**Kick-off: screw compressor package for ammonia plants**

Cold stores and food plants are replacing worn ammonia compressors in existing machine rooms. They need a complete oil-flooded rotary screw compressor package, craned in as one piece and bolted down. We plan 60 a year.

**Duty**
- At least 1,200 kW of refrigeration at -7 °C evaporating and 35 °C condensing.
- Efficient running across -20 to -7 °C evaporating and 25 to 35 °C condensing.
- Output must follow the load without steps, down to 15 %.
- Continuous duty, indoors.

**Site**
- 460 V, three-phase, 60 Hz. The buyer's fixed-speed starters stand apart. The main motor may draw 550 A.
- No cooling water. Liquid ammonia is available from a raised receiver.
- Plant relief pressure is 20.7 bar, and every vessel must hold it.
- Old pipework sheds fine scale, so the oil must be cleaned while the machine runs.

**Connections**
- Suction: 6 in flange, eight M20 on a 241.3 mm circle, raised face 216 mm.
- Discharge: 5 in butt weld, 141 mm.
- Receiver lines, for use if needed: 73 mm pipe for liquid, 88.9 mm pipe for vapour.
- One relief vent, 42.4 mm pipe.

**Limits**
- 4.3 m long, 2.1 m wide and 3.2 m high, over everything that sticks out.
- 5.5 t dry, which is what the site cranes lift.

**Service**
- The shaft seal must come out without moving the motor.
- All filter and separator elements must be changed without cutting a weld.

**Maker**
We are a compressor builder with plate, machining and assembly shops. This volume will not carry metal moulds. Our everyday mills take work up to 60 kg; anything heavier has to go to the large machines.

## Design

**What 1,200 kW asks of the machine**

Fixed-speed starters at 60 Hz point to a two-pole motor at 3,570 rpm driving the male rotor directly. Rotors of 233 mm diameter and 315 mm length, at 184 mm centres, sweep an estimated 8.3 litres a turn. That is 0.49 m³/s. With vapour of 2.7 kg/m³, 90 % filling and 1,085 kJ/kg, the output is about 1,300 kW.

Ideal compression takes about 206 kJ/kg, or 247 kW at 1.2 kg/s. At 78 % efficiency the shaft needs 317 kW, so I take a 336 kW motor that draws 490 A. Its torque is 336,000 / (2π × 59.5) = 900 N m.

**Fitting it into 2.1 m**

The obvious layout is a low skid with everything side by side. The motor with its terminal box is 1,042 mm wide, the separator 762 and the cooler 334. That makes 2,138 mm before any gap or control panel, so it is too wide.

I stack instead. The oil separator lies on two cross beams and serves as the frame. Motor and compressor stand on top, the pump sits low underneath, the cooler lies on the right, and panel and filters stand on the left. The shell hardly notices: 30 kN at mid-span between legs 1,978 mm apart gives 15 kN m, and 15 kN m / (π × 376² × 10 mm³) is about 3 MPa. Pressure gives 2.07 × 762 / 20 = 79 MPa.

Four lifting holes, two in the front saddle's ears and two in the rear pedestal plate, take the crane hooks. If two carry 4.6 t, each sees 23 kN. The 20 mm plate has at least 45 mm above the hole, so it shears at 13 MPa under an upright pull. Slanting slings and the saddle welds must be worked out before release.

**Following load and season at fixed speed**

Lift valves would unload in steps, which the brief rules out. A slide valve under the rotors returns gas to suction over a 200 mm stroke, so output varies continuously.

The pressure range needs built-in volume ratios of about 2.4 to 4.5 (pressure ratio to the power 1/1.3). A fixed port would suit only one of these. A second slide, the stop, moves 77 mm and sets where the valve closes; the ports are laid out for 2.2 to 5.

Both slides share one hydraulic cylinder. The valve's 190 mm piston gives over 27 kN at 10 bar. Against it stand at most 21 kN of gas on the 150 mm slide, at -20 °C evaporating and 35 °C condensing. A spring pushes towards unloaded, so the machine starts light.

**Keeping rotors and casings true**

The rotors are C45, with four and six lobes. Radial clearance is 0.12 mm and discharge end clearance 0.10 mm, the latter set by ground spacers. Bought roller bearings carry the radial load and four-point ball bearings the thrust; a balance piston relieves the male rotor.

Three grey iron casings hold the rotors. At 24 bar over the 545 mm seal circle, a joint sees 560 kN, or 20 kN on each of its 28 M16 screws. Metal moulds are out, so the casings are cast in full moulds and finished on large machines. Dowel holes are reamed through each bolted pair. That gives alignment without chasing tolerances between separate pieces, but a single casting can't be swapped later.

The unloader cylinder comes to an estimated 60 kg finished and over 70 kg as cast. For its ports to be cut on an everyday mill, it must be bored first and its flanges trimmed to bring it clearly under 60 kg.

**Getting the oil back out of the gas**

Gas enters the separator blowing towards the far head, turns there and drops most of its oil. It comes back over the oil at roughly 0.5 m/s, then passes a bulkhead into three coalescing elements. These are 210 mm across and leave through a 406 × 305 mm manway.

An outside cover would hang 200 kN of pressure on its bolts (97,000 mm² × 2.07 MPa). The cover therefore seats from inside, where pressure closes it, and two studs with yokes only hold it up to the gasket.

**Cooling and cleaning the oil**

There is no water. Injecting liquid ammonia into the compressor would spend part of its capacity on cooling itself. A tube cooler fed by gravity from the receiver costs no compressor work. It must take about 110 kW; 150 l/min of oil carries that with a drop of some 25 K. It has 109 tubes of 19.05 mm, 1,830 mm between tubesheets, which is 12 m².

A bought pump sits below the sump, so it stays flooded. A thermostatic valve mixes hot and cooled oil to 54 °C. All oil that the pump feeds to the compressor passes a 15 micron filter. For the scale, two 1 micron filters polish a side stream, with ball valves to shut them off while the machine runs.

**Reaching the shaft seal**

A close coupling would force the motor back for every seal. I use a disc coupling with a 154 mm spacer. With spacer and discs out, 178 mm is free between the hubs, and the 100 mm compressor hub draws off into it.

**Making sixty a year**

- Most welded pressure parts are P355: rolled shell, spun heads, sawn pipe, turned flanges.
- Supports on the shell are S235 plate, laser-cut to its curve so that they locate themselves for welding. The beams are S355.
- Smaller iron covers are cast and machined.
- The main oil pipes are bent cold where they turn, and welded; small tubes use cutting-ring fittings.
- Motors, pump, line valves, bearings, seals, elements and most electrical gear are bought. Nothing wetted by ammonia may be a copper alloy.

**Order of assembly**

1. Weld the separator with its supports, then bolt it to the beams.
2. Add discharge line, cooler, pump and main oil lines, except the pipe to the main filter. Pressure-test the vessels only now, with open ends blanked, because the pump's suction pipe is welded through the separator's shell in this step.
3. Build the compressor on the bench and lower it onto its gasket and pedestal.
4. Set the motor on shims, align it, and fit coupling and guard.
5. Weld in the filter pipe and pressure-test it. Fit tubes and suction strainer. Pass the coalescers through the manway and close it.
6. Add instruments, panel, relief valves and bypass filters; leak-test and charge.

**Check against the brief**

- *1,200 kW:* to be tested; estimated at 1,300.
- *Stepless to 15 %:* to be tested; the slide is laid out for 10 %.
- *Pressure range:* to be tested; the ratio range covers it on paper.
- *550 A:* met by rating, 490 A. But 336 kW is only 6 % over the estimated 317 kW, so shaft power is to be measured; if it proves higher than the rating, a larger motor is needed.
- *20.7 bar:* not met yet. Plain shells are at 79 MPa (separator) and 52 MPa (cooler). The 16 mm lids of the bypass filters are worse off, at some 160 MPa (1.24 × 2.07 × 125² / 16²). ASME VIII allows this steel about 140 MPa (490 / 3.5), so they must become 20 mm thick: that gives 100 MPa and leaves room for bending by the bolts. The 20 mm rings under them twist at some 170 MPa (ASME's ring factor 6.66 × 102 kN × 23 mm / (230 × 20² mm³)) and must become 25 mm, for some 110 MPa; lids and rings together add some 7 kg. Lids, rings, bolts, openings and welds need code calculation and a pressure test.
- *Size:* met, 3.87 × 1.82 × 2.82 m, over gauges, handwheel and stop button.
- *Mass:* met. My data sheet says 4,310 kg; adding up the pieces gives an estimated 4,560 kg, 6 % over that figure but under 5.5 t.
- *Connections:* met: suction eight M20 on 241.3 mm with a 216 mm face, discharge 141 mm, liquid 73 mm, vapour 88.9 mm, vent 42.4 mm.
- *Shaft seal and elements:* met: 178 mm free for the 100 mm hub, a 305 mm manway for the 210 mm coalescers, and bolted lids on the filters.
- *Cleaning while running:* provided by the side stream; whether its flow keeps up with the scale is to be tested.
- *Continuous duty:* not shown. Bearing life, the cooler's heat transfer and the fatigue of its tacked tube have yet to be calculated, before release.
- *Cost:* not costed.

Weak spots I accept:
- Main filter, oil strainer and pump have no isolating valves, so work on them means stopping and emptying that circuit.
- The cooler's baffles are tacked to the middle tube; tie rods with spacers would be sturdier.
- The compressor has no shims, so all alignment is done at the motor.

One I don't accept: neoprene seals limit continuous gas temperature to about 100 °C, and the sump thermometer is the only watch on it. Failed seals would let ammonia into the machine room, so the discharge gas needs its own temperature sensor that stops the main motor below that limit.

The model that follows has neither the thicker lids and rings nor the gas cut-out yet, nor the unloader cylinder's trimmed flanges. The first two hold up its release.

design.py (build123d, millimetres) builds the pieces and their assembly, and ends with product, the parts list, where each made piece names the folder of its shop programs. Its other words: bodies: what moves as one, the first standing still; joins: how the copies of a body hold; joints: a tree, each at 0 in the pose drawn; after: joints that move first; holds_by: the pair that keeps a setting, or hand, or load; lifts_off: kept on by its weight, or free to be pulled out; stops: copies that meet at the end of a range; couples: gears, screws, belts and cables; followers: pushed along until they touch; springs: their two ends; order: each copy with the way it comes from, and how far; show: about six seconds of the product at work; stands: false if it is held, hung or bolted down; mounted: what a wall, door or bench holds; yearly: how many are made in a year; spec: the ratings, loads, sizes and flows of such a product; drives: what moves each axis; tools: tool points with their payload; harnesses: wires and cables with their ends, holds and runs, cut to length; tolerances: datums, sizes and fits that matter, by piece. Part 1 of 10:

FILE: design.py
"""Oil-flooded twin-screw ammonia compressor package, 336 kW, on a horizontal oil separator."""

import math
from collections import namedtuple

from build123d import *


X, Y, Z = Vector(1, 0, 0), Vector(0, 1, 0), Vector(0, 0, 1)
ORIGIN = Vector(0, 0, 0)
CUT = Mode.SUBTRACT
SIDES = (-1, 1)
CORNERS = [(i, j) for j in SIDES for i in SIDES]

# Pipe to ISO 4200, in the walls of ASME B36.10, with its malleable fittings: centre to end, band, thread length and NPT pitch
Size = namedtuple("Size", "d wall reach band grip pitch", defaults=(0, 0, 0, 0))
DN8, DN15, DN20 = Size(13.7, 3, 21, 21, 10, 1.411), Size(21.3, 3.7, 28, 30, 13, 1.814), Size(26.9, 4, 33, 37, 14, 1.814)
DN25, DN32 = Size(33.7, 4.5, 38, 46, 17, 2.209), Size(42.4, 4.9, 45, 56, 17, 2.209)
DN50, DN65, DN80, DN100 = Size(60.3, 3.9, 64), Size(73, 5.2), Size(88.9, 5.5), Size(114.3, 6)
DN125, DN150, DN300 = Size(141, 6.5), Size(168, 7, 152), Size(324, 6.5)  # the nearest stock tube
TUBE_12, TUBE_22 = Size(12, 1.5, 30, 22, 10), Size(22, 2, 42, 36, 14)
G14, G34, G1 = Size(13.16, 0, grip=12, pitch=1.337), Size(26.44, 0, grip=16, pitch=1.814), Size(33.25, 0, grip=18, pitch=2.309)  # ISO 228
M22, M12 = Size(22, 0, grip=13, pitch=1), Size(12, 0, grip=8, pitch=1.5)  # panel operators; EN 60423 glands
R18, R14, M18 = Size(9.73, 0, grip=8, pitch=0.907), G14._replace(grip=10), Size(18, 0, grip=20, pitch=1.5)  # DIN 906 plugs; ISO 6149 sensor port
COARSE = {4: 0.7, 5: 0.8, 6: 1, 8: 1.25, 10: 1.5, 12: 1.75, 16: 2, 20: 2.5, 24: 3, 30: 3.5}
NPT_CORES = {DN8.d: 11.9, DN15.d: 18.9, DN20.d: 24.5}  # the least that the taps enter; ports are tapped parallel and take sealant
WELD_GAP, CAST_STOCK, CAST_FILLET, SPOT_FACE, PLATE_BEND_R = 0.4, 4, 5, 1.5, 8
EDGE_BREAK = 0.5  # on turned rims; other cut edges and the mouths of holes are dressed by hand before painting, and drawn square

# Neoprene O-rings and rod seals
Ring = namedtuple("Ring", "bore cord")
GROOVE_DEPTH, GROOVE_WIDTH, SQUEEZED = 0.8, 1.36, 0.8  # of the cord, and of a flat gasket's free thickness
CASING_RING, INLET_COVER_RING, OUTLET_COVER_RING, SEAL_HOUSING_RING, SIDE_PORT_RING = Ring(535, 5), Ring(148, 3.5), Ring(178, 3.5), Ring(112, 3.5), Ring(40, 3.5)
GUIDE_RING, CYLINDER_RING, BULKHEAD_RING, CYLINDER_COVER_RING = Ring(123, 3.5), Ring(210, 3.5), Ring(188, 3.5), Ring(183, 3.5)
STOP_PISTON_RING, SLIDE_PISTON_RING, SOLENOID_RING = Ring(87, 2.5), Ring(25, 2.5), Ring(8.5, 1.8)
NECK_RING, STRAINER_RING, FILTER_LID_RING, ELEMENT_RING, BYPASS_LID_RING = Ring(175, 3.5), Ring(256, 3.5), Ring(205, 3.5), Ring(65, 2.5), Ring(244, 3.5)
ROD_SEAL, TAIL_SEAL, PISTON_SEAL_W = (36, 46, 7), (100, 120, 12), 8  # rod, groove and height, to ISO 5597
LEAD_IN_RISE, LEAD_IN_L = 1, 3  # 18 degrees, to ISO 3601-2

# Separator; its frame lies on its axis, in the face of the manway ring
VESSEL = Vector(0, 0, 1195)
VESSEL_R, VESSEL_WALL = 381, 10
SHELL_Y = (230, 3130)
HEAD_SKIRT, HEAD_KNUCKLE = 50, 0.17  # the knuckle's radius over the diameter
MANWAY, MANWAY_END_R = (203, 152.5), 125  # half axes of a 12 x 16 in opening, and the radius of its ends
RING_WALL, RING_DEPTH, MANWAY_LAP, MANWAY_GASKET, MANWAY_PLATE, MANWAY_DISH = 27, 90, 22, 4, 12, 55
DISH_SLOPE, DISH_ROOT_R, DISH_CROWN_R = 50, 24, 120
YOKE_X, YOKE_SPAN, YOKE_W, YOKE_END_W, YOKE_H, YOKE_ARCH, YOKE_FOOT = 108, 306, 66, 48, 74, 26, 30
LUG_Y, LUG_D, LUG_L = 14, 50, 60
GRIP_Y, GRIP_T, GRIP_W, GRIP_END_W, GRIP_HALF = LUG_Y + 4, 8, 30, 46, 58
BULKHEAD_Y, BULKHEAD_T, BULKHEAD_BAR = 1100, 12, 30
COALESCER_D, COALESCER_BORE, COALESCER_L, COALESCER_CIRCLE, COALESCER_ANGLES = 210, 150, 620, 225, (15, 90, 165)
RETAINER_T, COALESCER_GASKET, COALESCER_SPIGOT, COALESCER_SPIGOT_L, TIE_ROD_L = 16, 2.4, Size(COALESCER_BORE - 1, 4), 25, 670
BOSS_D, BOSS_OUT, BOSS_IN = 50, 22, 14
HEATERS = [(1300, 235), (2300, 235)]  # y and angle round the shell
SIGHT_GLASSES = [(2560, 186), (2560, 202)]
SUMP_PROBES, PROBE_H = [(2560, -18), (2420, -40)], 60  # level switch and thermometer well
SUMP_DRAIN, COALESCER_DRAIN = (2400, 270), (400, 270)
GAUGE_TAP = (1250, 0)

# Skid and legs
BEAM_Y = (772, 2750)
BEAM_L, BEAM_H, BEAM_W, BEAM_T = 1140, 300, 305, 11  # HP12 x 53
ANCHOR_X, ANCHOR_Y = 520, 110
FOOT_X, FOOT_W, FOOT_T = (177, 577), 240, 25
FOOT_BOLT_X, FOOT_BOLT_Y = 440, 80
FOOT_TOP = BEAM_H + FOOT_T
LEG_X, LEG_T, LEG_W, LEG_TOP, LEG_WEB_Y = 322, 12, 200, 980, 40
GUSSET_X = 558
SHELF_Z = 640
HANGER_Y = 2070

# Drive line, motor platform and compressor pedestal
DRIVE_X, DRIVE_Z = 35, 2065
PLATFORM_Y, PLATFORM_HALF, PLATFORM_TOP, PLATFORM_EDGE, PLATFORM_T = (540, 1400), 362, 1695, 1588, 20
SADDLE_T, SADDLE_INSET = 20, 20
EAR_HALF, EAR_HOLE_X, EAR_HOLE_Z, LIFT_HOLE = 490, 430, 1517, 52
MOTOR = Vector(DRIVE_X, 848, DRIVE_Z)
MOTOR_HOLE_X, MOTOR_HOLE_Y, MOTOR_HEIGHT = 254, 228.5, 317.5  # NEMA 505 feet
PAD, SHIM_T = (144, 150, 50), 2.5
JACK_Z, JACK_LUG_T = 1768, 16
PEDESTAL_Y, PEDESTAL_HALF, PEDESTAL_T, PEDESTAL_TOP_T = (2075, 2460), 340, 20, 25
NOTCH_HALF, NOTCH_Z, PEDESTAL_HOLE_X, PEDESTAL_HOLE_Z = 115, 1650, 270, 1640

# Rotors: an asymmetric profile of four and six lobes
ROTOR_R, ROTOR_L, CENTRES, WRAP = 116.5, 315, 184, 300
MALE_LOBES, FEMALE_LOBES = 4, 6
LOBE_RATIO = MALE_LOBES / FEMALE_LOBES
MALE_PITCH_R = CENTRES * MALE_LOBES / (MALE_LOBES + FEMALE_LOBES)
FEMALE_PITCH_R = CENTRES - MALE_PITCH_R
TIP_PLAY, LOBE_PLAY, DISCHARGE_PLAY, INLET_PLAY = 0.12, 0.2, 0.1, 0.4
MALE_X = CENTRES / 2
ROTOR_AXES = [(MALE_X, 0), (-MALE_X, 0)]
NECK_D, JOURNAL_D, SEAL_SEAT_D, SHAFT_END_D = 100, 80, 70, 60
BEARING_FIT, HUB_FIT, SLIP_FIT = 0.02, 0.04, 0.04  # on the shaft: over in a bearing and a coupling hub, under in a piston
INLET_BEARING, OUTLET_BEARING = (140, 26), (170, 39)  # NU216; NU316 and QJ316: outside and width
INLET_BEARING_Y, OUTLET_BEARING_Y, BEARING_SPACER, LOCK_NUT = 395, -40, 15, (105, 18)
THRUST_Y = OUTLET_BEARING_Y - OUTLET_BEARING[1] - BEARING_SPACER
THRUST_END_Y = THRUST_Y - OUTLET_BEARING[1]
INLET_NUT_Y = INLET_BEARING_Y + INLET_BEARING[1]
BALANCE_Y, BALANCE_D, BALANCE_SEAT_D = (445, 480), 124, 50
BALANCE_NUT, BALANCE_KEY, BALANCE_FEED_Y = (70, 14), (14, 9, 25, 5.5), 495
JOURNAL_PITCH, BALANCE_PITCH, NUT_THREAD_L = 2, 1.5, 24
PRELOAD_SPRING_T = 6
SHAFT_END_Y, DRIVE_KEY = -478, (18, 11, 80, 7)  # DIN 6885 key: width, height, length and depth in the shaft
MALE_END_Y, THRUST_THREAD_Y = BALANCE_Y[1] + 18, THRUST_END_Y - NUT_THREAD_L

# Compressor; its frame lies between the rotor axes, in the discharge face of the rotor casing
COMPRESSOR = Vector(DRIVE_X - MALE_X, 2070, DRIVE_Z)
CASING_R, CASING_WALL, CASING_FLANGE_R, CASING_FLANGE_T = 268, 18, 325, 33
CASING_SCREW_R, CASING_SCREWS, DOWEL_D, DOWEL_L = 297, 28, 16, 50
DOWEL_R = 300  # the reamer passes the side port's pad
CASING_HEIGHT, CASING_FOOT_T, CASING_FOOT_X, CASING_FOOT_Y = 325, 35, 285, (68, 247)
PEDESTAL_TOP = DRIVE_Z - CASING_HEIGHT
RIB_AT, RIB_T = 66, 18
SUCTION_PORT_Y, SUCTION_BOSS_D, SUCTION_BOSS_Z, SUCTION_SCREW_R, GAS_PORT_D = 150, 294, 345, 120, 150
OIL_PORT_X, OIL_PORT_Z, INJECTION_Y, RETURN_Y = -292, -92, 165, 70
EYE_BOLTS = [(-275, 293, 222), (275, 22, 222)]
BEARING_BOSS_R, INLET_END_Y, OUTLET_END_Y, COVER_T = 105, 515, -260, 30
OUTLET_BOSS_R, OUTLET_SCREW_R, COVER_DOWEL_OUT = 118, 104, 20
DISCHARGE_Y, DISCHARGE_Z, SQUARE_FLANGE, SQUARE_FLANGE_T, SQUARE_FLANGE_HOLES, GASKET_T = -165, -350, 220, 25, 82, 2
GAS_INLET = COMPRESSOR + (0, DISCHARGE_Y, DISCHARGE_Z - GASKET_T)
GAS_TURN_Z, AXIAL_PORT_DEPTH, END_WALL_T, CHAMBER_R, CHAMBER_END_Y = 1520, 25, 10, 86, -210
SIDE_PORT = Vector(-290, -100, -44)
PURGE_PORT = Vector(-190, -72, 218)
SEAL_HOUSING_L, SEAL_HOUSING_R, SEAL_FLANGE_R, SEAL_FLANGE_T, SEAL_SCREW_R, SEAL_GRIP = 60, 60, 86, 15, 72, 0.06
SEAL_CHAMBER_D, SEAL_THROTTLE_D, SEAL_THROTTLE_L, SEAL_HEAD_R, SEAL_SCREW_AT = 108, SEAL_SEAT_D + 0.2, 8, 46, 20
CORE_HOLES, CORE_HOLE_D = [(i * x, z) for i in SIDES for x, z in ((145, -160), (110, 185))], 40  # they open the outlet casing's hollow to suction
SIDE_FLANGE, SIDE_FLANGE_T, SIDE_SCREW_AT, SIDE_STUB_L, SIDE_BORE, ECONOMISER_X = 84, 20, 29, 100, (25, 82), -190
DOME_PLUG, RIB_EYE, JACK_ANGLE = Vector(0, 448, 175), (392, 280), 97.5
COVER_EYE = Vector(0, COVER_T, 50)  # a plugged hole for a lifting eye

# Slides and their cylinder, drawn unloaded and at the lowest volume ratio
SLIDE_Z, SLIDE_D, SLIDE_PLAY = -143, 150, 0.1
SLIDE_STROKE, STOP_STROKE = 200, 77
SLIDE_Y, STOP_Y = (-172, 60), (260, 395)  # for 10 to 100 % of the flow, and volume ratios of 2.2 to 5
ROD_D, ROD_THREAD, STOP_TAIL_D, STOP_SEAT_D, STOP_SEAT_PLAY, STOP_THREAD = 36, 30, 100, 92, 0.1, 90
SLIDE_TAIL_Y, SLIDE_TAIL_Z, SLIDE_RIDGE_Z, SLIDE_PORT_Z = -200, -45, 70, 20
ROD_NUT_Y, ROD_THREAD_L = -105, 35
GUIDE_BLOCK, GUIDE_BLOCK_Z, GUIDE_TONGUE, GUIDE_SCREW_X = (48, 26, 25), -93, (16, 8), 13
GUIDE_SLOT_Z, GUIDE_SCREW_SINK = GUIDE_TONGUE[1] + 0.5 - SLIDE_D / 2, 10
RAMP_Y, RAMP_DEPTH, RATIO_SENSOR, PLUNGER_D, PLUNGER_L = (408, 504), 6, Vector(220, 412, SLIDE_Z), 5, 55
Spring = namedtuple("Spring", "outer wire fitted free coils")
SPRING_Y, SPRING_BORE = (-60, 640), 72
UNLOADER_SPRING = Spring(66, 8, SPRING_Y[1] - SPRING_Y[0], 880, 48)
GUIDE_D, GUIDE_L, GUIDE_FLANGE_T, SPIGOT_L = 130, 115, 13, 15
CYLINDER_Y = (INLET_END_Y + COVER_T + GUIDE_FLANGE_T, 1085)
CYLINDER_R, CYLINDER_FLANGE_R, CYLINDER_END_R, CYLINDER_SCREW_R, CYLINDER_COVER_SCREW_R = 110, 145, 135, 130, 116
SLIDE_BORE, STOP_BORE, PISTON_T = 190, 195, 32
CIRCLIP_GROOVE, CIRCLIP_T = 200, 4  # DIN 472
STOP_PISTON_Y, PARTITION_Y, SLIDE_PISTON_Y = 650, (695, 717), 800
STOP_THREAD_Y, STOP_SEAT_L, STOP_HUB_D, BULKHEAD_HUB_D = (STOP_PISTON_Y + 20, PARTITION_Y[0] - 1), 18, 120, 62
ROD_Y, ROD_BORE, MAGNET = (ROD_NUT_Y - ROD_THREAD_L, SLIDE_PISTON_Y + PISTON_T + ROD_THREAD_L), (12, 275), (17.4, 13.5, 8)
BULKHEAD_SEAL_Y, STOP_SEAL_Y, TAIL_SEAL_Y, GUIDE_RING_Y, PISTON_RING_AT = (709, 786), 678, 8, -50, 8
CYLINDER_RIB_R = 128
CYLINDER_PORTS = [(1053, CYLINDER_END_R), (730, CYLINDER_RIB_R), (686, CYLINDER_RIB_R), (573, CYLINDER_FLANGE_R)]  # y and height over the axis
PORT_RELIEF_HALF = 3.5
CAP_D, CAP_L, CAP_FLANGE_D, CAP_FLANGE_T, CAP_SCREW_R = 118, 88, 156, 10, 70

# Suction strainer; its frame lies on its axis over the suction port
STRAINER = COMPRESSOR + (0, SUCTION_PORT_Y, 592)
STRAINER_Y, STRAINER_FLANGE_D, STRAINER_FLANGE_T = (-130, 90), 334, 40
STRAINER_SCREW_R, SUCTION_CIRCLE_R, RAISED_FACE_D = 146, 120.65, 216  # ASME B16.5, 6 in
NECK_FLANGE_T, STRAINER_COVER_T, GAUGE_BOSS_D = 30, 25, 24
BASKET_D, BASKET_T, BASKET_SEAT, BASKET_SLOTS, BASKET_SLOT, BASKET_TAB, FLANGE_SPIGOT = 240, 2, 5, (48, 3), (10, 70), 8, 12
BASKET_Y = (STRAINER_Y[0] - COVER_T - BASKET_SEAT, STRAINER_Y[1] - FLANGE_SPIGOT + BASKET_SEAT)
BASKET_L = BASKET_Y[1] - BASKET_Y[0] - 0.5
CHECK_D, CHECK_T, CHECK_HUB, CHECK_LIFT, CHECK_STEM, CHECK_GUIDE_D = 168, 6, (32, 26), 50, (16, 110), 45
CHECK_SPRING, CHECK_SPIGOT_D = Spring(42, 2.5, 120, 150, 8), 12
CHECK_GUIDE_L = BASKET_Y[1] - CHECK_HUB[1] - CHECK_LIFT - BASKET_Y[0]
CHECK_SPRING_SEAT = BASKET_Y[1] - CHECK_T - CHECK_SPRING.fitted - BASKET_Y[0]
NECK_FOOT = COMPRESSOR + (0, SUCTION_PORT_Y, SUCTION_BOSS_Z + NECK_FLANGE_T)
NECK_RISE = STRAINER.Z - NECK_FOOT.Z
NECK_TAP_Z, NECK_COUNTERBORE, STRAINER_STUB_Y, STRAINER_STUB_L = 28, (26, 16), -40, 100
RIM_PORTS, BLEED_VALVE_DROP = [Vector(i * (STRAINER_FLANGE_D / 2 - 1), STRAINER_FLANGE_T / 2, 0) for i in SIDES], 25

# Oil ports of the casings
FEED_PORT = Vector(-205, 436, -190)
OUTLET_FEED_PORT = Vector(0, THRUST_Y + BEARING_SPACER / 2, 264)
GALLERY_PLUGS = [Vector(-240, FEED_PORT.Y, 0), Vector(-194, BALANCE_FEED_Y, 0)]
SEAL_TAP, SEAL_FEED_PORT = Vector(262, OUTLET_FEED_PORT.Y, 45), Vector(MALE_X, OUTLET_END_Y - COVER_T / 2, OUTLET_BOSS_R - 2)
THRUST_DRAIN_Y, DRAIN_SLOPE, DRAIN_SEAT_D, DRAIN_SEAT_SINK = -165, 30, 10, 3.5

# Hydraulic valve block, in the compressor's frame
BLOCK_X, BLOCK_Y, BLOCK_Z = (-272, -140), (750, 1215), (-450, -400)
BLOCK_BRACKET_Y, BLOCK_BRACKET_T, BLOCK_LEDGE, BLOCK_BOLT_X, BLOCK_BOLT_AT = (790, 1010), 6, 60, (-260, -195), 42
SOLENOID_X, SOLENOID_Y, SOLENOID_H, SOLENOID_STRIP = -235, (865, 1125), 90, 8
SOLENOID_SCREWS, SOLENOID_PIN = [(-15.5, -20.25), (-16.25, 20.25), (16.25, 20.25), (15.5, -20.25)], (16.25, 12.75)  # ISO 4401 size 03
SOLENOID_PORTS = {"P": (10.4, 1.25), "T": (-10.4, 1.25), "A": (0, -7.55), "B": (0, 9.95)}  # ISO 4401 size 03
WIRING_PORT = (58, 70)  # y and z on a solenoid valve
CONDUIT_HALF = (SOLENOID_Y[1] - SOLENOID_Y[0]) / 2 - WIRING_PORT[0]
CONDUIT_BODY, CONDUIT_DROP = COMPRESSOR + (SOLENOID_X, sum(SOLENOID_Y) / 2, BLOCK_Z[1] + WIRING_PORT[1]), Vector(-0.6, 0, -0.8)
SENSOR_ELBOW = COMPRESSOR + (0, CYLINDER_Y[1] + COVER_T / 2, SLIDE_Z - CYLINDER_END_R)
DROP_X, DROP_Y = -165, (1175, 1088, SOLENOID_Y[0] + SOLENOID_PORTS["B"][1], 797)  # unload, vent, ratio up and ratio down
UPPER_GALLERY_Z, LOWER_GALLERY_Z = -425, -438
BLOCK_SUPPLY, BLOCK_FEED = Vector(-192, 766, BLOCK_Z[1]), Vector(BLOCK_X[1], 1200, LOWER_GALLERY_Z)
ELBOW_H, TEE_Z = 20, 120

# Main motor and coupling; the motor's frame lies on its axis, midway between the feet
MOTOR_HALF, MOTOR_BORE_R, BRACKET_R, BRACKET_DEPTH, BRACKET_BOLT = 308, 262, 284, 70, 213
LOUVRE_Z, LOUVRE_H, LOUVRE_R, LOUVRE_HUB_R, LOUVRE_SPINE = (38, 80, 121, 162, 204), 21, 7, 100, 50
BRACKET_EAR_R, BRACKET_EAR_ANGLE, MOTOR_EYE_Z = 334, 16, 314
CORE_HALF, AIR_GAP_R = 190, 160
MOTOR_SHAFT_END = 566
HUB_L, HUB_D, COUPLING_D, COUPLING_FLANGE_T, COUPLING_BOLT_R, DISC_PACK_T = 100, 96, 170, 16, 66, 12
COUPLING_Y = (MOTOR.Y + MOTOR_SHAFT_END, COMPRESSOR.Y + SHAFT_END_Y)
SPACER_L, SPACER_D, SPACER_FILLET = COUPLING_Y[1] - COUPLING_Y[0] - 2 * DISC_PACK_T, 90, 4
GUARD_Y, GUARD_HALF, GUARD_T, GUARD_BOLT_X, GUARD_BOLT_Y = (1250, 1742), 118, 2, 136, (1285, 1370)
GUARD_SOLE, GUARD_FOOT, GUARD_LIP, GUARD_SCREW_Y, GUARD_SCREW_Z = PLATFORM_TOP - DRIVE_Z, 34, 30, (1310, 1710), 100
GUARD_HOLE_D, GUARD_FOOT_HOLE_D = 7, 9
GUARD_NOTCH_D, GUARD_SEAM = (156, 128), 2  # its ends close round the motor's boss and the seal housing
MOTOR_LEADS, MOTOR_HUB = Vector(333, 0, 40), Vector(470, 0, 336)
BOX_HALF, BOX_LIP, BOX_SCREWS, BOX_SPLITS = 135, 14, (0.13, 0.87), [((553, 292), (358, -100)), ((692, 230), (486, -165))]

# Discharge line
CHECK_VALVE, STOP_VALVE = Vector(728, 790, 1565), Vector(728, 425, 1565)
OUTLET_Z, VALVE_REACH, REDUCER_L, RISER_TOP = 1120, 178, 140, 2156
STOP_VALVE_INLET = CHECK_VALVE.Y - STOP_VALVE.Y - VALVE_REACH
BONNET_D, BONNET_AT, SEAT_AT, WHEEL_AT, WHEEL_D, WHEEL_GRIPS, SPOKE_W = 268, 160, 85, 325, 290, 16, 32
STEM_D, STEM_PITCH, STEM_TURNS = 28, 6, 8

# Oil cooler; its frame lies on its axis
COOLER = Vector(677, 0, 723)
COOLER_Y, TUBESHEET_T, TUBESHEET_D, COOLER_SKIRT, COOLER_BAND_Y = (300, 2130), 30, 334, 30, 850
COOLER_HEAD_T, COOLER_HEAD_L, COOLER_BOSS_D, COOLER_BAND = 6, COOLER_SKIRT + DN300.d / 4, 32, (6, 25)
COOLER_TUBE, TUBE_PITCH, BUNDLE_R = Size(19.05, 1.2), 25.4, 140  # 12 m2, to take 110 kW from the oil
BAFFLE_Y, BAFFLE_T, BAFFLE_EDGE_Z = range(530, 1900, 80), 3, -88
LIQUID_Z, LIQUID_Y, LIQUID_REDUCER_L, LIQUID_STUB_L = -66, (10, 205), 90, 70
VAPOUR_Z, VAPOUR_L = 80, 220
COOLER_OUTLET_Y, COOLER_INLET_Y, COOLER_DRAIN_Y, COOL_OIL_Z = 440, 1980, 400, 1020

# Relief valves and vent
VENT_Y, RELIEF_X, RELIEF_BOSS_D = 200, 155, 44
RELIEF_BOSS_Z, RELIEF_STOP_Z, RELIEF_Z = 1548, 1661, 1760
SERVICE_BOSS, SERVICE_VALVE_H = Vector(RELIEF_X, 3255, 1515), 130
VENT_UNION_Z, VENT_SOCKET_Z, VENT_TEE_Z, VENT_TOP = 1865, 1990, 2105, 2252
VENT_UNION_X, VENT_DROP_X, VENT_OFFSET = 263, 436, VENT_UNION_Z - RELIEF_Z
COOLER_BOSS_Z, COOLER_TEE_Z, COOLER_RELIEF_Z, RELIEF_FLANGE_DROP = 868, 964, 1179, 112

# Oil pump and main oil lines
PUMP = Vector(0, 0, 505)
FAN_COVER_Y, FAN_COVER_R, GRILLE_R, PUMP_FACE_Y, PUMP_HEIGHT = (145, 300), 168, 128, 640, 160
PUMP_BASE_Y, PUMP_BASE_HALF, PUMP_BASE_T, PUMP_FOOT_X, PUMP_FOOT_Y = (385, 900), 140, 6, 108, (412, 590)
PUMP_BOLT_R, PUMP_Y, PUMP_INLET_Y, PUMP_OUTLET_X, PUMP_SHAFT_D, PUMP_SHAFT_Y = 92, 950, 1080, 140, 35, 725
JAW_D, JAW_HUB_L, JAW_GAP, PUMP_KEY = 80, 45, 24, (10, 8, 36, 5)
PUMP_TAPS = [Vector(-90, 935, 20), Vector(-90, 985, -35)]
SUCTION_Y, OIL_STRAINER_Y = 1500, (1080, 1300)
MIXER, MIXER_REACH = Vector(COOLER.X - (COOLER.Z - PUMP.Z), 1700, 740), 85

# Main oil filter and header
FILTER = Vector(-620, 1930, 0)
FILTER_CAN, FILTER_Z, FILTER_LID_D, FILTER_BOLT_R, FILTER_RING_T, FILTER_LID_T = Size(203.2, 6.5), (1103, 1675), 290, 124, 30, 25
FILTER_ELEMENT, BYPASS_ELEMENT = (155, 70, 600), (112, 40)  # outside, bore and length
FILTER_FLOOR_T, FILTER_SPIGOT_L, FILTER_DRAIN = 20, 16, Vector(0, 84, 0)
FILTER_TOP = FILTER_Z[1] + FILTER_RING_T + FILTER_LID_T
HEADER_Z, HEADER_D, HEADER_Y = 1620, 76, (1630, 1842)
INJECTION_VALVE, BEARING_TAP_Y, HYDRAULIC_TAP_Y = Vector(-490, 1770, 1890), 1710, 1660
HEADER_TOP, HEADER_FLAT_Y, HEADER_SOCKET = HEADER_Z + HEADER_D / 2 - 3, BEARING_TAP_Y + 30, 26
OIL_TAP = Vector(FILTER.X, HYDRAULIC_TAP_Y, 2 * HEADER_Z - HEADER_TOP)

# Bypass filters and their stand
CAN_X, CAN_Y, CAN, CAN_Z, CAN_FLOOR_T = -565, (-280, 75), Size(238, 4), (822, 1377), 25
LID_D, LID_RING_T, LID_T, LID_BOLT_R = 310, 20, 16, 139
LID_Z, BYPASS_SPIGOT_L = CAN_Z[1] + LID_RING_T, 8
HANDLE_HALF, HANDLE_H, HANDLE_Y = 62, 62, 70
BAND_Z, BAND_T, BAND_BEND_R, BAND_BOLT_Y, BAND_EAR, BAND_HOLE_D = (1097, 945), 3, 4, 138, 14, 9
BAND_SHIMS, BAND_DRAW = 3.2, 1.4  # between the ears
BAND_GAP = (BAND_SHIMS + BAND_DRAW) / 2
STRAP_W, STRAP_FLAT, VEE_W, VEE_ANGLE, VEE_PLAY, VEE_LEG_Y, VEE_BOLT_Y, VEE_BOLT_Z = 57, 8, 76, 30, 0.5, 96, 81, 23
STAND_X, STAND_Y, STAND_TUBE, STAND_TOP, STAND_FOOT_X = -385, (-325, 30), 50.8, 1152, (-592, -282)
RAIL_X, RAIL_Y, RAIL_W, RAIL_T, STAND_BOLT_X = (-542, -336), (-345, 650), 100, 12, (-568, -310)
STAND_Z = BEAM_H + RAIL_T
CRUSH_TUBE = Size(20, 3)
SQUARE_TUBE, RAIL_LEG, STAND_CHANNEL, PANEL_RAIL = (STAND_TUBE, STAND_TUBE, 3.2), (120, 60, 4), (35, 76, 5), (20, 65, 4)  # width, height and wall
STAND_PLATE_X, STAND_PLATE_Y, STAND_PLATE_Z = (STAND_X - STAND_TUBE / 2 - 10, STAND_X - STAND_TUBE / 2), (CAN_Y[0] - 100, CAN_Y[1] + 100), (905, 1145)
FEED_X, FEED_Z, DRAW_Z, DRAW_VALVE_Z, DRAW_TEE_Z = CAN_X + 85, 698, 597, 672, 747
BYPASS_X, DRAW_DROP_X, FEED_RUN, DRAW_RUN = -195, CAN_X + 105, (420, 420), (250, 365)  # y and z at which each line crosses to the pump
CLOSE_NIPPLE, SHORT_NIPPLE, LONG_NIPPLE, VALVE_EXTRA = 35, 48, 97, 10
DRAIN_TEE_Z = VESSEL.Z - VESSEL_R - BOSS_OUT - LONG_NIPPLE + 2 * DN15.grip - DN15.reach

# Control panel; on its frames x runs to the right, y upward and z toward the fitter
PANEL_X, PANEL_Y, PANEL_Z, PANEL_T = (-884, -610), (900, 1510), (925, 1686), 2
PANEL_DEPTH, PANEL_W, PANEL_H = (far - near for near, far in (PANEL_X, PANEL_Y, PANEL_Z))
POST_Y, POST_Z = (925, 1370), (900, 1745)
DOOR_DEPTH, DOOR_GAP, DOOR_SWING = 22, 7, 191
PANEL_FLANGE, PANEL_LIP, CORNER_GAP, DOOR_GASKET = 25, 20, 0.2, (16, 10)
END_FLANGE_HALF = PANEL_W / 2 - PANEL_FLANGE + 2 * PANEL_T - CORNER_GAP
PLATE_SIZE, PLATE_T, PLATE_STANDOFF, PLATE_BOLTS = (530, 680), 4, (22, 15), [(i * 240, j * 315) for i, j in CORNERS]
PANEL = Plane((PANEL_X[1], sum(PANEL_Y) / 2, sum(PANEL_Z) / 2), -Y, -X)
PLATE_Z = PANEL_T + PLATE_STANDOFF[1] + PLATE_T
PLATE, DOOR = PANEL.offset(PLATE_Z), PANEL.offset(PANEL_DEPTH + DOOR_GAP + DOOR_DEPTH)
HINGE, HINGE_Z, HINGE_PIN_L = Vector(PANEL_X[0] + 1, PANEL_Y[1] + 9, 0), (1060, 1550), 18
DISPLAY_AT, STOP_BUTTON_AT, LATCH_AT, LATCH_GRIP = (0, 165), (0, -105), (255, 0), DOOR_DEPTH + DOOR_GAP + PANEL_T
DISPLAY_CUTOUT, DISPLAY_DEPTH, DISPLAY_HOLE_D = (300, 220), 45, 5.5
DISPLAY_SCREWS = [(i * 120, j * (DISPLAY_CUTOUT[1] / 2 + 10)) for i, j in CORNERS]
DISPLAY_SOCKET = Vector(-60, -DISPLAY_CUTOUT[1] / 2, -25)
SELECTOR = Plane((-742, PANEL_Y[0], 1609), X, -Y)
ISOLATOR = Plane((-770, PANEL_Y[1], 1240), -X, Y)
OPERATOR_HOLE_D, OPERATOR_COLLAR, STOP_TRAVEL, SELECTOR_TURN = 22.5, 9, 5, 45  # the hole to IEC 60947-5-1
CONTACT_DEPTH, CONTACT_CLAMPS = 47, [(i * 5, j * 8) for i in SIDES for j in SIDES]
ISOLATOR_HALF, ISOLATOR_DEPTH, ISOLATOR_CLAMPS = 27, 55, [(i * 8, -36) for i in SIDES]
EARTH_COLLAR, RING_LUG_T = 2, 1

# Mounting plate: ducts, rails, board, and the entries under them
DUCT_W, DUCT_H, DUCT_T, DUCT_PITCH, DUCT_SLOT, LONG_DUCT, SHORT_DUCT = 40, 60, 1.5, 25, 12, 450, 175
SIDE_DUCT_AT, DUCT_Y = (-235, 65), (265, 15, -135)
DUCT_START = SIDE_DUCT_AT[0] + DUCT_W / 2
DIN_RAIL, DIN_RAIL_T, DIN_SLOT, DIN_PITCH = (35, 27, 7.5), 1, (18, 5.2), 25  # IEC 60715 TH 35-7.5: over the flanges, over the back, and height
DEVICE_RAIL_L, TERMINAL_RAIL_L, JUNCTION_RAIL_L, DEVICE_RAIL_Y, TERMINAL_RAIL_Y, RAIL_MIDDLE_SCREW = 425, 175, 100, 140, -225, 50
BOARD_AT, BOARD_SIZE, BOARD_T, BOARD_STANDOFF, BOARD_R, BOARD_HOLE_D = (115, -145), (280, 160), 1.6, 15, 3, 4.3
BOARD_SCREWS = [(i * x, j * 55) for x in (44, 132) for i, j in CORNERS]
SENSOR_NETS = {"motor current": "VS AMPS GND", "oil pressure": "VS P_OIL GND", "suction pressure": "VS P_SUCTION GND", "discharge pressure": "VS P_DISCHARGE GND",
               "suction temperature": "T_SUCTION T_SUCTION_LEAD GND", "oil temperature": "T_OIL T_OIL_LEAD GND", "oil level": "VS LEVEL", "cut-out": "SAFE RUN_OK", "thermostat": "SAFE PUMP_OK"}
Socket = namedtuple("Socket", "x side nets pitch", defaults=(3.81,))  # a terminal header on the board's upper or lower edge
SOCKETS = {"power": Socket(107.5, 1, "+24V_IN GND +24V SAFE", 5.08), "display": Socket(57.5, 1, "+24V GND RS485_A RS485_B"), "selector": Socket(32.5, 1, "PUMP_COIL GND PUMP_COIL PUMP_AUTO"),
           "coils": Socket(-17.5, 1, "+24V HEAT_COIL RUN_OK RUN_COIL PUMP_OK PUMP_COIL"), "solenoids": Socket(-92.5, 1, "L_VALVES LOAD UNLOAD VI_UP VI_DOWN", 5.08),
           **{name: Socket(25 * k - 120, -1, nets) for k, (name, nets) in enumerate(SENSOR_NETS.items())}, "slides": Socket(118, -1, "VS SLIDE GND VS RATIO GND")}
SOCKET_REFS = {name: f"J{k}" for k, name in enumerate(SOCKETS, 1)}
FIELD_TERMINALS = {"solenoids": "LOAD UNLOAD VI_UP VI_DOWN N PE", "heater 2": "H N PE", "heater 1": "H N PE", "starters": "M1 M2 P1 P2", "supply": "L N_IN PE"}
HUB_X = {**{name: 45 * k - 235 for k, name in enumerate(FIELD_TERMINALS)}, "slides": BOARD_AT[0] + SOCKETS["slides"].x}
GLAND_X = {name: BOARD_AT[0] + SOCKETS[name].x for name in SENSOR_NETS}
ENTRY_Z, HUB_HOLE_D, GLAND_HOLE_D, GLAND_H, SENSOR_CABLE_D = PLATE_Z + 22, 22, 12.3, 22, 5.2

# Rail-mounted gear to DIN 43880 and its makers' sheets, with the marks of its upper and lower clamps
Module = namedtuple("Module", "name width height depth nose shoulder pitch upper lower", defaults=(0, "", ""))
BREAKER = Module("Control breaker", 17.8, 85, 73.5, 45, 49.5, 0, "1", "2")
HEATER_BREAKER = BREAKER._replace(name="Heater breaker")
CONTACTOR = Module("Contactor", 45, 58, 78.5, 35, 56.5, 8.6, "1 3 5 13 A1", "2 4 6 14 A2")
SAFETY_RELAY = Module("Safety relay", 22.5, 99, 114, 70, 100, 5, "A1 S11 S12 13", "A2 S21 S22 14")
POWER_SUPPLY = Module("Power supply", 40, 125, 118.5, 100, 105.5, 6.4, "P1 P2 M1 M2", "PE N L")
TERMINAL, END_STOP = Module("Terminal", 6.2, 47.7, 47.5, 25, 37, 0, "1", "1"), Module("End stop", 9.5, 48, 35, 30, 25)
EARTH_TERMINAL = TERMINAL._replace(name="Earth terminal")
MODULE_BACK, CLAMP_HEIGHT = 2, 0.6  # its back stands so far off the plate; wires enter at this share of its shoulder

# Junction box, conduits, trays and instruments
JUNCTION, JUNCTION_SIZE, JUNCTION_T, JUNCTION_RAIL_X = Plane((470, 1000, 1112), Y, X), (230, 124, 80), 3, 35
JUNCTION_HUB_Z, JUNCTION_BOSS = 28, 12
JUNCTION_HUBS = [Vector(x, -JUNCTION_SIZE[1] / 2 - JUNCTION_BOSS, JUNCTION_HUB_Z) for x in (-88, -42)]
JUNCTION_FEED, JUNCTION_GLAND = (Vector(JUNCTION_SIZE[0] / 2 + JUNCTION_BOSS, y, JUNCTION_HUB_Z) for y in (16, -24))
JUNCTION_SCREWS = [(i * (JUNCTION_SIZE[0] / 2 - 8), j * (JUNCTION_SIZE[1] / 2 - 8)) for i, j in CORNERS]
JUNCTION_TERMINALS = {"thermostat": "TH1 TH2", "pump": "T1 T2 T3 PE"}
PUMP_HUBS = [Vector(202, 362, -62), Vector(228, 420, -62)]
CONDUITS, CONDUIT_TAIL, CONDUIT_SOCKET = (DN20, DN15), 44, 20
HEATER_HUB, RATIO_HUB = Vector(46, 0, 50), Z * 68
CONDUIT_TEE, CONDUIT_TEE_LEAN, TEE_RUN, TEE_BRANCH, TEE_HALF = Vector(300, 2650, 1530), 20, 55, 35, 17
SENSOR_ELBOW_KNEE, SENSOR_ELBOW_TAIL, SENSOR_PASSAGE_Z, DROP_AT, DROP_L = 88, 36, -42, -8, 60
TRAY_L, TRAY_W, TRAY_H, TRAY_T, TRAY_SLOT, TRAY_PITCH, TRAY_BRACKET = 900, 80, 25, 2, (7, 25), (25, 50), (30, 10)
TRAY_SLOTS = (3, TRAY_L // TRAY_PITCH[1])
RIGHT_TRAY, LEFT_TRAY, CROSS_TRAY = Plane((435, 1770, 1090), X, Z), Plane((-435, 2150, 810), X, Z), Plane((-30, 1072, 760), -Y, Z)
TRAYS = {"right": RIGHT_TRAY, "left": LEFT_TRAY, "cross": CROSS_TRAY}
RIGHT_BRACKET_Y, LEFT_BRACKET_Y, CROSS_HANGER_X = (1450, 2130), (1800, 2500), 230
CABLE_RISER, CABLE_RISER_L = Vector(COMPRESSOR.X + PEDESTAL_HALF, 2260, 1520), 630
BRIDGE_D, BRIDGE_HALF, BRIDGE_H, POST_BRIDGE_Z = 6, 30, 22, (1380, 1010)
TIE_LUG, TIE_LUG_L, TIE_SLOT, SHELL_FOOT = Vector(-VESSEL_R - 30, 2960, VESSEL.Z), 60, (25, 10), 130
TRANSMITTER_X, MANIFOLD_X, MANIFOLD_W, MANIFOLD_Z = (152, 197), (10, 220), 30, (-15, 25)
TRANSMITTER_OUTLET, THERMOMETER_OUTLET = Vector(45, 0, 103), Vector(45, 0, 56)

# Ends of the threaded fittings: size, way and extra length
ELBOW_15, TEE_15, UNION_15 = ((DN15, X), (DN15, Z)), ((DN15, X), (DN15, -X), (DN15, Z)), ((DN15, X), (DN15, -X))
ELBOW_25, UNION_25 = ((DN25, X), (DN25, Z)), ((DN25, X), (DN25, -X))
VALVE_15, VALVE_20 = (((size, X, VALVE_EXTRA), (size, -X, VALVE_EXTRA)) for size in (DN15, DN20))
VENT_SOCKET, VENT_TEE = ((DN32, Z), (DN25, -Z, 20)), ((DN32, Z), (DN32, -Z), (DN25, X, 20))
RELIEF_ENDS, SERVICE_ENDS = ((DN20, -Z), (DN25, -X)), ((DN20, -Z, VALVE_EXTRA), (DN15, -Y, VALVE_EXTRA))
COOLER_RELIEF_ENDS = ((DN25, -X, VALVE_EXTRA), (DN15, -Z, RELIEF_FLANGE_DROP - DN15.reach))


# Features and places

def at(point, way=Z, x=None):
    """The place whose z axis points along way."""
    return Plane(origin=point, x_dir=x, z_dir=way).location


def place_on(frame, *point):
    return frame.from_local_coords(Vector(*point))


def frame_on(frame, *point, turn=0):
    """A frame that is shifted on another, and turned about its normal."""
    return Plane(frame.location * Pos(Vector(*point)) * Rot(0, 0, turn))


def polar(r, angle):
    return r * math.cos(math.radians(angle)), r * math.sin(math.radians(angle))


def ring(r, count, start=None):
    """A bolt circle; it straddles the centre lines unless a start angle is given."""
    return [polar(r, (180 / count if start is None else start) + 360 * k / count) for k in range(count)]


def on_y(points, y, z=0, x=0):
    return [Vector(x + u, y, z + v) for u, v in points]


def on_z(points, z, y=0):
    return [Vector(u, y + v, z) for u, v in points]


def on_shell(y, angle, out=0):
    u, v = polar(1, angle)
    return at(VESSEL + Y * y + Vector(u, 0, v) * (VESSEL_R + out), (u, 0, v), Y)


def rod(d, a, b, mode=Mode.ADD):
    a, b = Vector(a), Vector(b)
    add(Solid.make_cylinder(d / 2, (b - a).length, Plane(a, z_dir=b - a)), mode=mode)


def holes(d, points, way, depth, mode=CUT):
    add([Solid.make_cylinder(d / 2, depth, Plane(p, z_dir=way)) for p in points], mode=mode)


class Drilling(namedtuple("Drilling", "d places way depth pitch reamed", defaults=(0, False))):
    """Like holes; with a pitch they are tapped to their depth, and drilled deeper at the core size."""

    @property
    def core(self):
        return NPT_CORES.get(self.d) or round(self.d - self.pitch, 1)

    @property
    def core_depth(self):
        return self.depth + math.ceil(2 * self.pitch)


def threaded(d, places, way, depth):
    return Drilling(d, places, way, depth, COARSE[d])


def ported(thread, mouths, way, d, depth):
    """A tapped port with the drilling behind it."""
    return Drilling(thread.d, mouths, way, thread.grip + 3, thread.pitch), Drilling(d, mouths, way, depth)


def drill(*table):
    for row in table:
        holes(row.d, row.places, row.way, row.depth)
        if row.pitch:
            holes(row.core, row.places, row.way, row.core_depth)


def blend(r=CAST_FILLET):
    """Rounds the corners where the last feature meets the casting."""
    fillet(edges(Select.NEW), r)


def block(xs, ys, zs, r=0, axis=None, mode=Mode.ADD):
    """A box between limits, rounded along one axis or all over."""
    (x0, x1), (y0, y1), (z0, z1) = sorted(xs), sorted(ys), sorted(zs)
    box = Solid.make_box(x1 - x0, y1 - y0, z1 - z0, Plane((x0, y0, z0)))
    add(box.fillet(r, box.edges().filter_by(axis) if axis else box.edges()) if r else box, mode=mode)


def both(half):
    return -half, half


def hexagon(flats, a, b, mode=Mode.ADD, sides=6):
    a, b = Vector(a), Vector(b)
    with BuildSketch(Plane(a, z_dir=b - a)) as section:
        RegularPolygon(flats / 2, sides, major_radius=False)
    extrude(section.sketch, (b - a).length, mode=mode)


def outline(points):
    """A polygon; a corner with a third number is rounded to that radius."""
    turn = sum(a[0] * b[1] - b[0] * a[1] for a, b in zip(points, [*points[1:], points[0]]))
    with BuildSketch() as shape:
        Polygon(*[p[:2] for p in points][:: 1 if turn > 0 else -1], align=None)
        for u, v, r in (p for p in points if len(p) == 3):
            fillet(shape.vertices().sort_by_distance((u, v, 0))[0], r)
    return shape.sketch


def mirrored(half):
    return [*half, *[(-p[0], *p[1:]) for p in reversed(half)]]


def turned(profile, way=Z, centre=ORIGIN, mode=Mode.ADD):
    """Revolves a profile of radius and height about way."""
    frame = Plane(centre, z_dir=way)
    section = Plane(centre, x_dir=frame.x_dir, z_dir=-frame.y_dir) * (outline(profile) if isinstance(profile, list) else profile)
    revolve(section.faces(), Axis(centre, way), mode=mode)


def along_y(sketch, y0, y1, mode=Mode.ADD):
    """Extrudes a sketch of x and z between two y."""
    extrude((Plane.XZ.offset(-y0) * sketch).faces(), y1 - y0, dir=Y, mode=mode)


def along_x(sketch, x0, x1, mode=Mode.ADD):
    """Extrudes a sketch of y and z between two x."""
    extrude((Plane.YZ.offset(x0) * sketch).faces(), x1 - x0, dir=X, mode=mode)


def along_z(sketch, z0, z1, mode=Mode.ADD):
    extrude((Plane.XY.offset(z0) * sketch).faces(), z1 - z0, dir=Z, mode=mode)


def dome(r, depth, base=0, skirt=0):
    """Half section of an ellipsoidal dome that stands on a straight skirt."""
    with BuildSketch() as section:
        with BuildLine():
            top = base + skirt
            add(Edge.make_ellipse(r, depth, Plane((0, top, 0)), 0, 90))
            Polyline((0, top + depth), (0, base), (r, base), *([(r, top)] if skirt else []))
        make_face()
    return section.sketch


def four_arcs(a, b, r):
    """An oval from its half axes and the radius of its ends: each arc's centre, radius, first angle and sweep."""
    side = ((a - r) ** 2 + b * b - r * r) / (2 * (b - r))
    half = math.degrees(math.atan2(side - b, a - r))
    return [((a - r, 0), r, -half, 2 * half), ((0, b - side), side, half, 180 - 2 * half), ((r - a, 0), r, 180 - half, 2 * half), ((0, side - b), side, 180 + half, 180 - 2 * half)]


def head_profile(r, skirt, under=0):
    """The crown, knuckle and skirt of a 2:1 head to ASME VIII UG-32, so far under its outside."""
    (heel, knuckle, _, _), (centre, crown, first, _) = four_arcs(r, r / 2, HEAD_KNUCKLE * 2 * r)[:2]
    with BuildSketch() as section:
        with BuildLine():
            CenterArc(Y * skirt + heel, knuckle - under, 0, first)
            top = CenterArc(Y * skirt + centre, crown - under, first, 90 - first) @ 1
            Polyline(top, (0, 0), (r - under, 0), (r - under, skirt))
        make_face()
    return section.sketch


def dished_head(r, wall, skirt, way):
    """Its open edge lies at the origin."""
    turned(head_profile(r, skirt), way)
    turned(head_profile(r, skirt, wall), way, mode=CUT)


def sleeve(outer, inner, length):
    with BuildPart() as part:
        with BuildSketch():
            Circle(outer / 2)
            Circle(inner / 2, mode=CUT)
        extrude(amount=length)
    return part.part


def groove_walls(seal):
    """The radii of an O-ring's groove in a flat face; the ring lies against the outer wall."""
    outer = seal.bore / 2 + seal.cord
    return outer - GROOVE_WIDTH * seal.cord, outer


def face_groove_profile(seal, face=0, way=1):
    (inner, outer), floor = groove_walls(seal), face + way * GROOVE_DEPTH * seal.cord
    return [(inner, face), (outer, face), (outer, floor), (inner, floor)]


def face_groove(seal, centre, way):
    turned(face_groove_profile(seal), way, centre, CUT)


def grooved(r, starts, width, depth):
    """Corners of grooves in a rising profile; a negative depth goes outward from a bore."""
    return [p for z in starts for p in ((r, z), (r - depth, z), (r - depth, z + width), (r, z + width))]


def ring_groove(seal, r, middle):
    """Corners of the groove of an O-ring on a spigot."""
    width = GROOVE_WIDTH * seal.cord
    return grooved(r, [middle - width / 2], width, r - seal.bore / 2 - (1 - GROOVE_DEPTH) * seal.cord)


def seal_groove(seal, r, heel, way=1):
    """Corners of the groove of a rod seal in a bore, falling."""
    width = seal[2] + 1
    return grooved(r, [min(heel, heel + way * width)], width, r - seal[1] / 2)[::-1]


def lead_in(d, mouth, way):
    """Corners of the cone that eases a seal from a mouth into a bore, rising."""
    return [(d / 2 + LEAD_IN_RISE, mouth), (d / 2, mouth + way * LEAD_IN_L)][::way]


def free_span(gap):
    """The faces of a flat gasket before it is squeezed into a gap."""
    return tuple(gap / 2 + half for half in both(gap / SQUEEZED / 2))

def bore_of(size):
    return size.d - 2 * size.wall


def straight(size, length):
    return sleeve(size.d, bore_of(size), length)


def bent(line):
    """A pipe, tube or rod bent along its route, with its first end at the origin."""
    points = [Vector(p) - line.start for p in line.points]
    with BuildPart() as part:
        with BuildLine() as path:
            FilletPolyline(*points, radius=line.radius) if len(points) > 2 else Line(*points)
        with BuildSketch(Plane(ORIGIN, z_dir=points[1])):
            Circle(line.size.d / 2)
            if line.size.wall:
                Circle(bore_of(line.size) / 2, mode=CUT)
        sweep(path=path.wire())
    return part.part


def cradle(points, centre, r, thickness, lift_holes=()):
    """An upright plate that is cut to fit round a shell."""
    with BuildPart() as plate:
        along_y(outline(points), 0, thickness)
        holes(2 * r, on_y([centre], 0), Y, thickness)
        if lift_holes:
            holes(LIFT_HOLE, on_y(lift_holes, 0), Y, thickness)
    return plate.part


def channel_section(half, depth, t, r):
    """A bent channel, back up on z = 0."""
    return outline(mirrored([(half, 0, r + t), (half, -depth), (half - t, -depth), (half - t, -t, r)]))


# Fasteners: across flats, hexagon head, nut, socket head, key, washer bore, outside and thickness
METRIC = {5: (8, 3.5, 4.7, 8.5, 4, 5.3, 10, 1), 6: (10, 4, 5.2, 10, 5, 6.4, 12, 1.6), 8: (13, 5.3, 6.8, 13, 6, 8.4, 16, 1.6),
          10: (16, 6.4, 8.4, 16, 8, 10.5, 20, 2), 12: (18, 7.5, 10.8, 18, 10, 13, 24, 2.5), 16: (24, 10, 14.8, 24, 14, 17, 30, 3),
          20: (30, 12.5, 18, 30, 17, 21, 37, 3), 24: (36, 15, 21.5, 36, 19, 25, 44, 4), 30: (46, 18.7, 25.6, 45, 22, 31, 56, 4)}
PREVAILING_NUT_H = {8: 9.2, 12: 13.3, 30: 30}


def make_hex_bolt(d, length):
    with BuildPart() as bolt:
        hexagon(METRIC[d][0], ORIGIN, Z * METRIC[d][1])
        rod(d, ORIGIN, Z * -length)
    return bolt.part


def make_cap_screw(d, length):
    with BuildPart() as screw:
        rod(METRIC[d][3], ORIGIN, Z * d)
        rod(d, ORIGIN, Z * -length)
        hexagon(METRIC[d][4], Z * 0.45 * d, Z * d, CUT)
    return screw.part


def make_pan_screw(d, length):
    with BuildPart() as screw:
        turned([(0, -length), (d / 2, -length), (d / 2, 0), (d, 0), (d, 0.775 * d, 0.4 * d), (0, 0.775 * d)])
        with Locations(Z * 0.775 * d), PolarLocations(0, 2, 0, 180):
            Box(1.1 * d, d / 4, d, mode=CUT)
    return screw.part


def make_nut(d):
    return make_thin_nut(Size(d, 0), METRIC[d][0], METRIC[d][2])


def make_thin_nut(size, flats, height):
    with BuildPart() as nut:
        hexagon(flats, ORIGIN, Z * height)
        Hole(size.d / 2)
    return nut.part


def make_prevailing_nut(d):
    flats, _, height = METRIC[d][:3]
    with BuildPart() as nut:
        hexagon(flats, ORIGIN, Z * height)
        turned([(0, height), (0.47 * flats, height), (0.4 * flats, PREVAILING_NUT_H[d]), (0, PREVAILING_NUT_H[d])])
        Hole(d / 2)
    return nut.part


def make_washer(d):
    inner, outer, thickness = METRIC[d][5:]
    return sleeve(outer, inner, thickness)


def make_stud(d, length):
    with BuildPart() as stud:
        rod(d, ORIGIN, Z * -length)
    return stud.part


def make_dowel(d, length):
    with BuildPart() as dowel:
        rod(d, ORIGIN, Z * length)
        chamfer(dowel.edges().filter_by(GeomType.CIRCLE), 1)
    return dowel.part


def make_key(width, height, length, seat):
    with BuildPart() as key:  # its origin lies in the shaft's surface
        with BuildSketch(Plane.XY.offset(-seat)):
            SlotOverall(length, width, rotation=90)
        extrude(amount=height)
    return key.part


def make_set_screw(d, length):
    with BuildPart() as screw:
        rod(d, ORIGIN, Z * -length)
        chamfer(screw.edges().sort_by(Axis.Z)[0], 0.075 * d)
        hexagon(round(d / 2), ORIGIN, Z * -0.4 * length, CUT)
    return screw.part


def make_socket_plug(thread):
    return make_set_screw(thread.d, thread.grip)


def make_weld_nut(d):
    return make_thin_nut(Size(d, 0), METRIC[d][0] + 1, round(METRIC[d][2]))


def make_o_ring(seal):
    with BuildPart() as o_ring:
        Torus((seal.bore + seal.cord) / 2, seal.cord / 2)
    return o_ring.part


def make_rod_seal(bore, outer, height):
    with BuildPart() as seal:  # a U-cup that stands on its heel
        r, w = bore / 2, (outer - bore) / 2
        lips = [(0.05, 0), (0.95, 0), (0.95, 0.4), (1.11, 0.82), (0.88, 1), (0.7, 1), (0.5, 0.55), (0.3, 1), (0.12, 1), (-0.11, 0.82), (0.05, 0.4)]
        turned([(r + u * w, v * height) for u, v in lips])
    return seal.part


def make_eye_bolt():
    with BuildPart() as eye:  # DIN 580 M20
        turned([(0, -30), (10, -30), (10, 0), (20, 0), (20, 6), (14, 13), (0, 13)])
        add(Solid.make_torus(28, 8, Plane((0, 0, 37), z_dir=Y)))
    return eye.part


# Pipe runs

class Route(namedtuple("Route", "size points radius")):
    @property
    def start(self):
        return self.points[0]


def route(size, *points, trim=(0, 0), radius=None, frame=ORIGIN):
    """A run through its corners, shortened at each end by what its fittings take up."""
    p = [frame + q for q in points]
    first, last = p[0] + (p[1] - p[0]).normalized() * trim[0], p[-1] + (p[-2] - p[-1]).normalized() * trim[1]
    return Route(size, [first, *p[1:-1], last], radius or round(2 * size.d))


def take_up(size, extra=0):
    return size.reach + extra - size.grip


def vent(x, z):
    return Vector(x, VENT_Y, z)


def cylinder_port(k):
    y, z = CYLINDER_PORTS[k]
    return Vector(0, y, SLIDE_Z + z - 1)


def hydraulic_run(k, knee_z, *lead):
    y, z = lead[-1].Y, lead[-1].Z
    return route(TUBE_12, *lead, (DROP_X, y, z), (DROP_X, y, knee_z), (DROP_X, DROP_Y[k], -303), (DROP_X, DROP_Y[k], BLOCK_Z[1]), trim=TUBE_ENDS, frame=COMPRESSOR)


IN_15, IN_20, IN_25, IN_32 = (take_up(size) for size in (DN15, DN20, DN25, DN32))
TUBE_ENDS = (take_up(TUBE_12),) * 2
BOSS_END = BOSS_OUT - DN15.grip
OIL_BEND = 90

RELIEF_FOOT = route(DN20, vent(RELIEF_X, RELIEF_BOSS_Z), vent(RELIEF_X, RELIEF_STOP_Z), trim=(BOSS_OUT - DN20.grip, IN_20 + VALVE_EXTRA))
RELIEF_NECK = route(DN20, vent(RELIEF_X, RELIEF_STOP_Z), vent(RELIEF_X, RELIEF_Z), trim=(IN_20 + VALVE_EXTRA, IN_20))
RELIEF_ARM = route(DN25, vent(RELIEF_X, RELIEF_Z), vent(DRIVE_X, RELIEF_Z), trim=(IN_25, IN_25))
VENT_LOWER = route(DN25, vent(DRIVE_X, RELIEF_Z), vent(DRIVE_X, VENT_UNION_Z), trim=(IN_25, IN_25))
VENT_UPPER = route(DN25, vent(DRIVE_X, VENT_UNION_Z), vent(DRIVE_X, VENT_SOCKET_Z), trim=(IN_25, IN_25 + 20))
VENT_CLOSE = route(DN32, vent(DRIVE_X, VENT_SOCKET_Z), vent(DRIVE_X, VENT_TEE_Z), trim=(IN_32, IN_32))
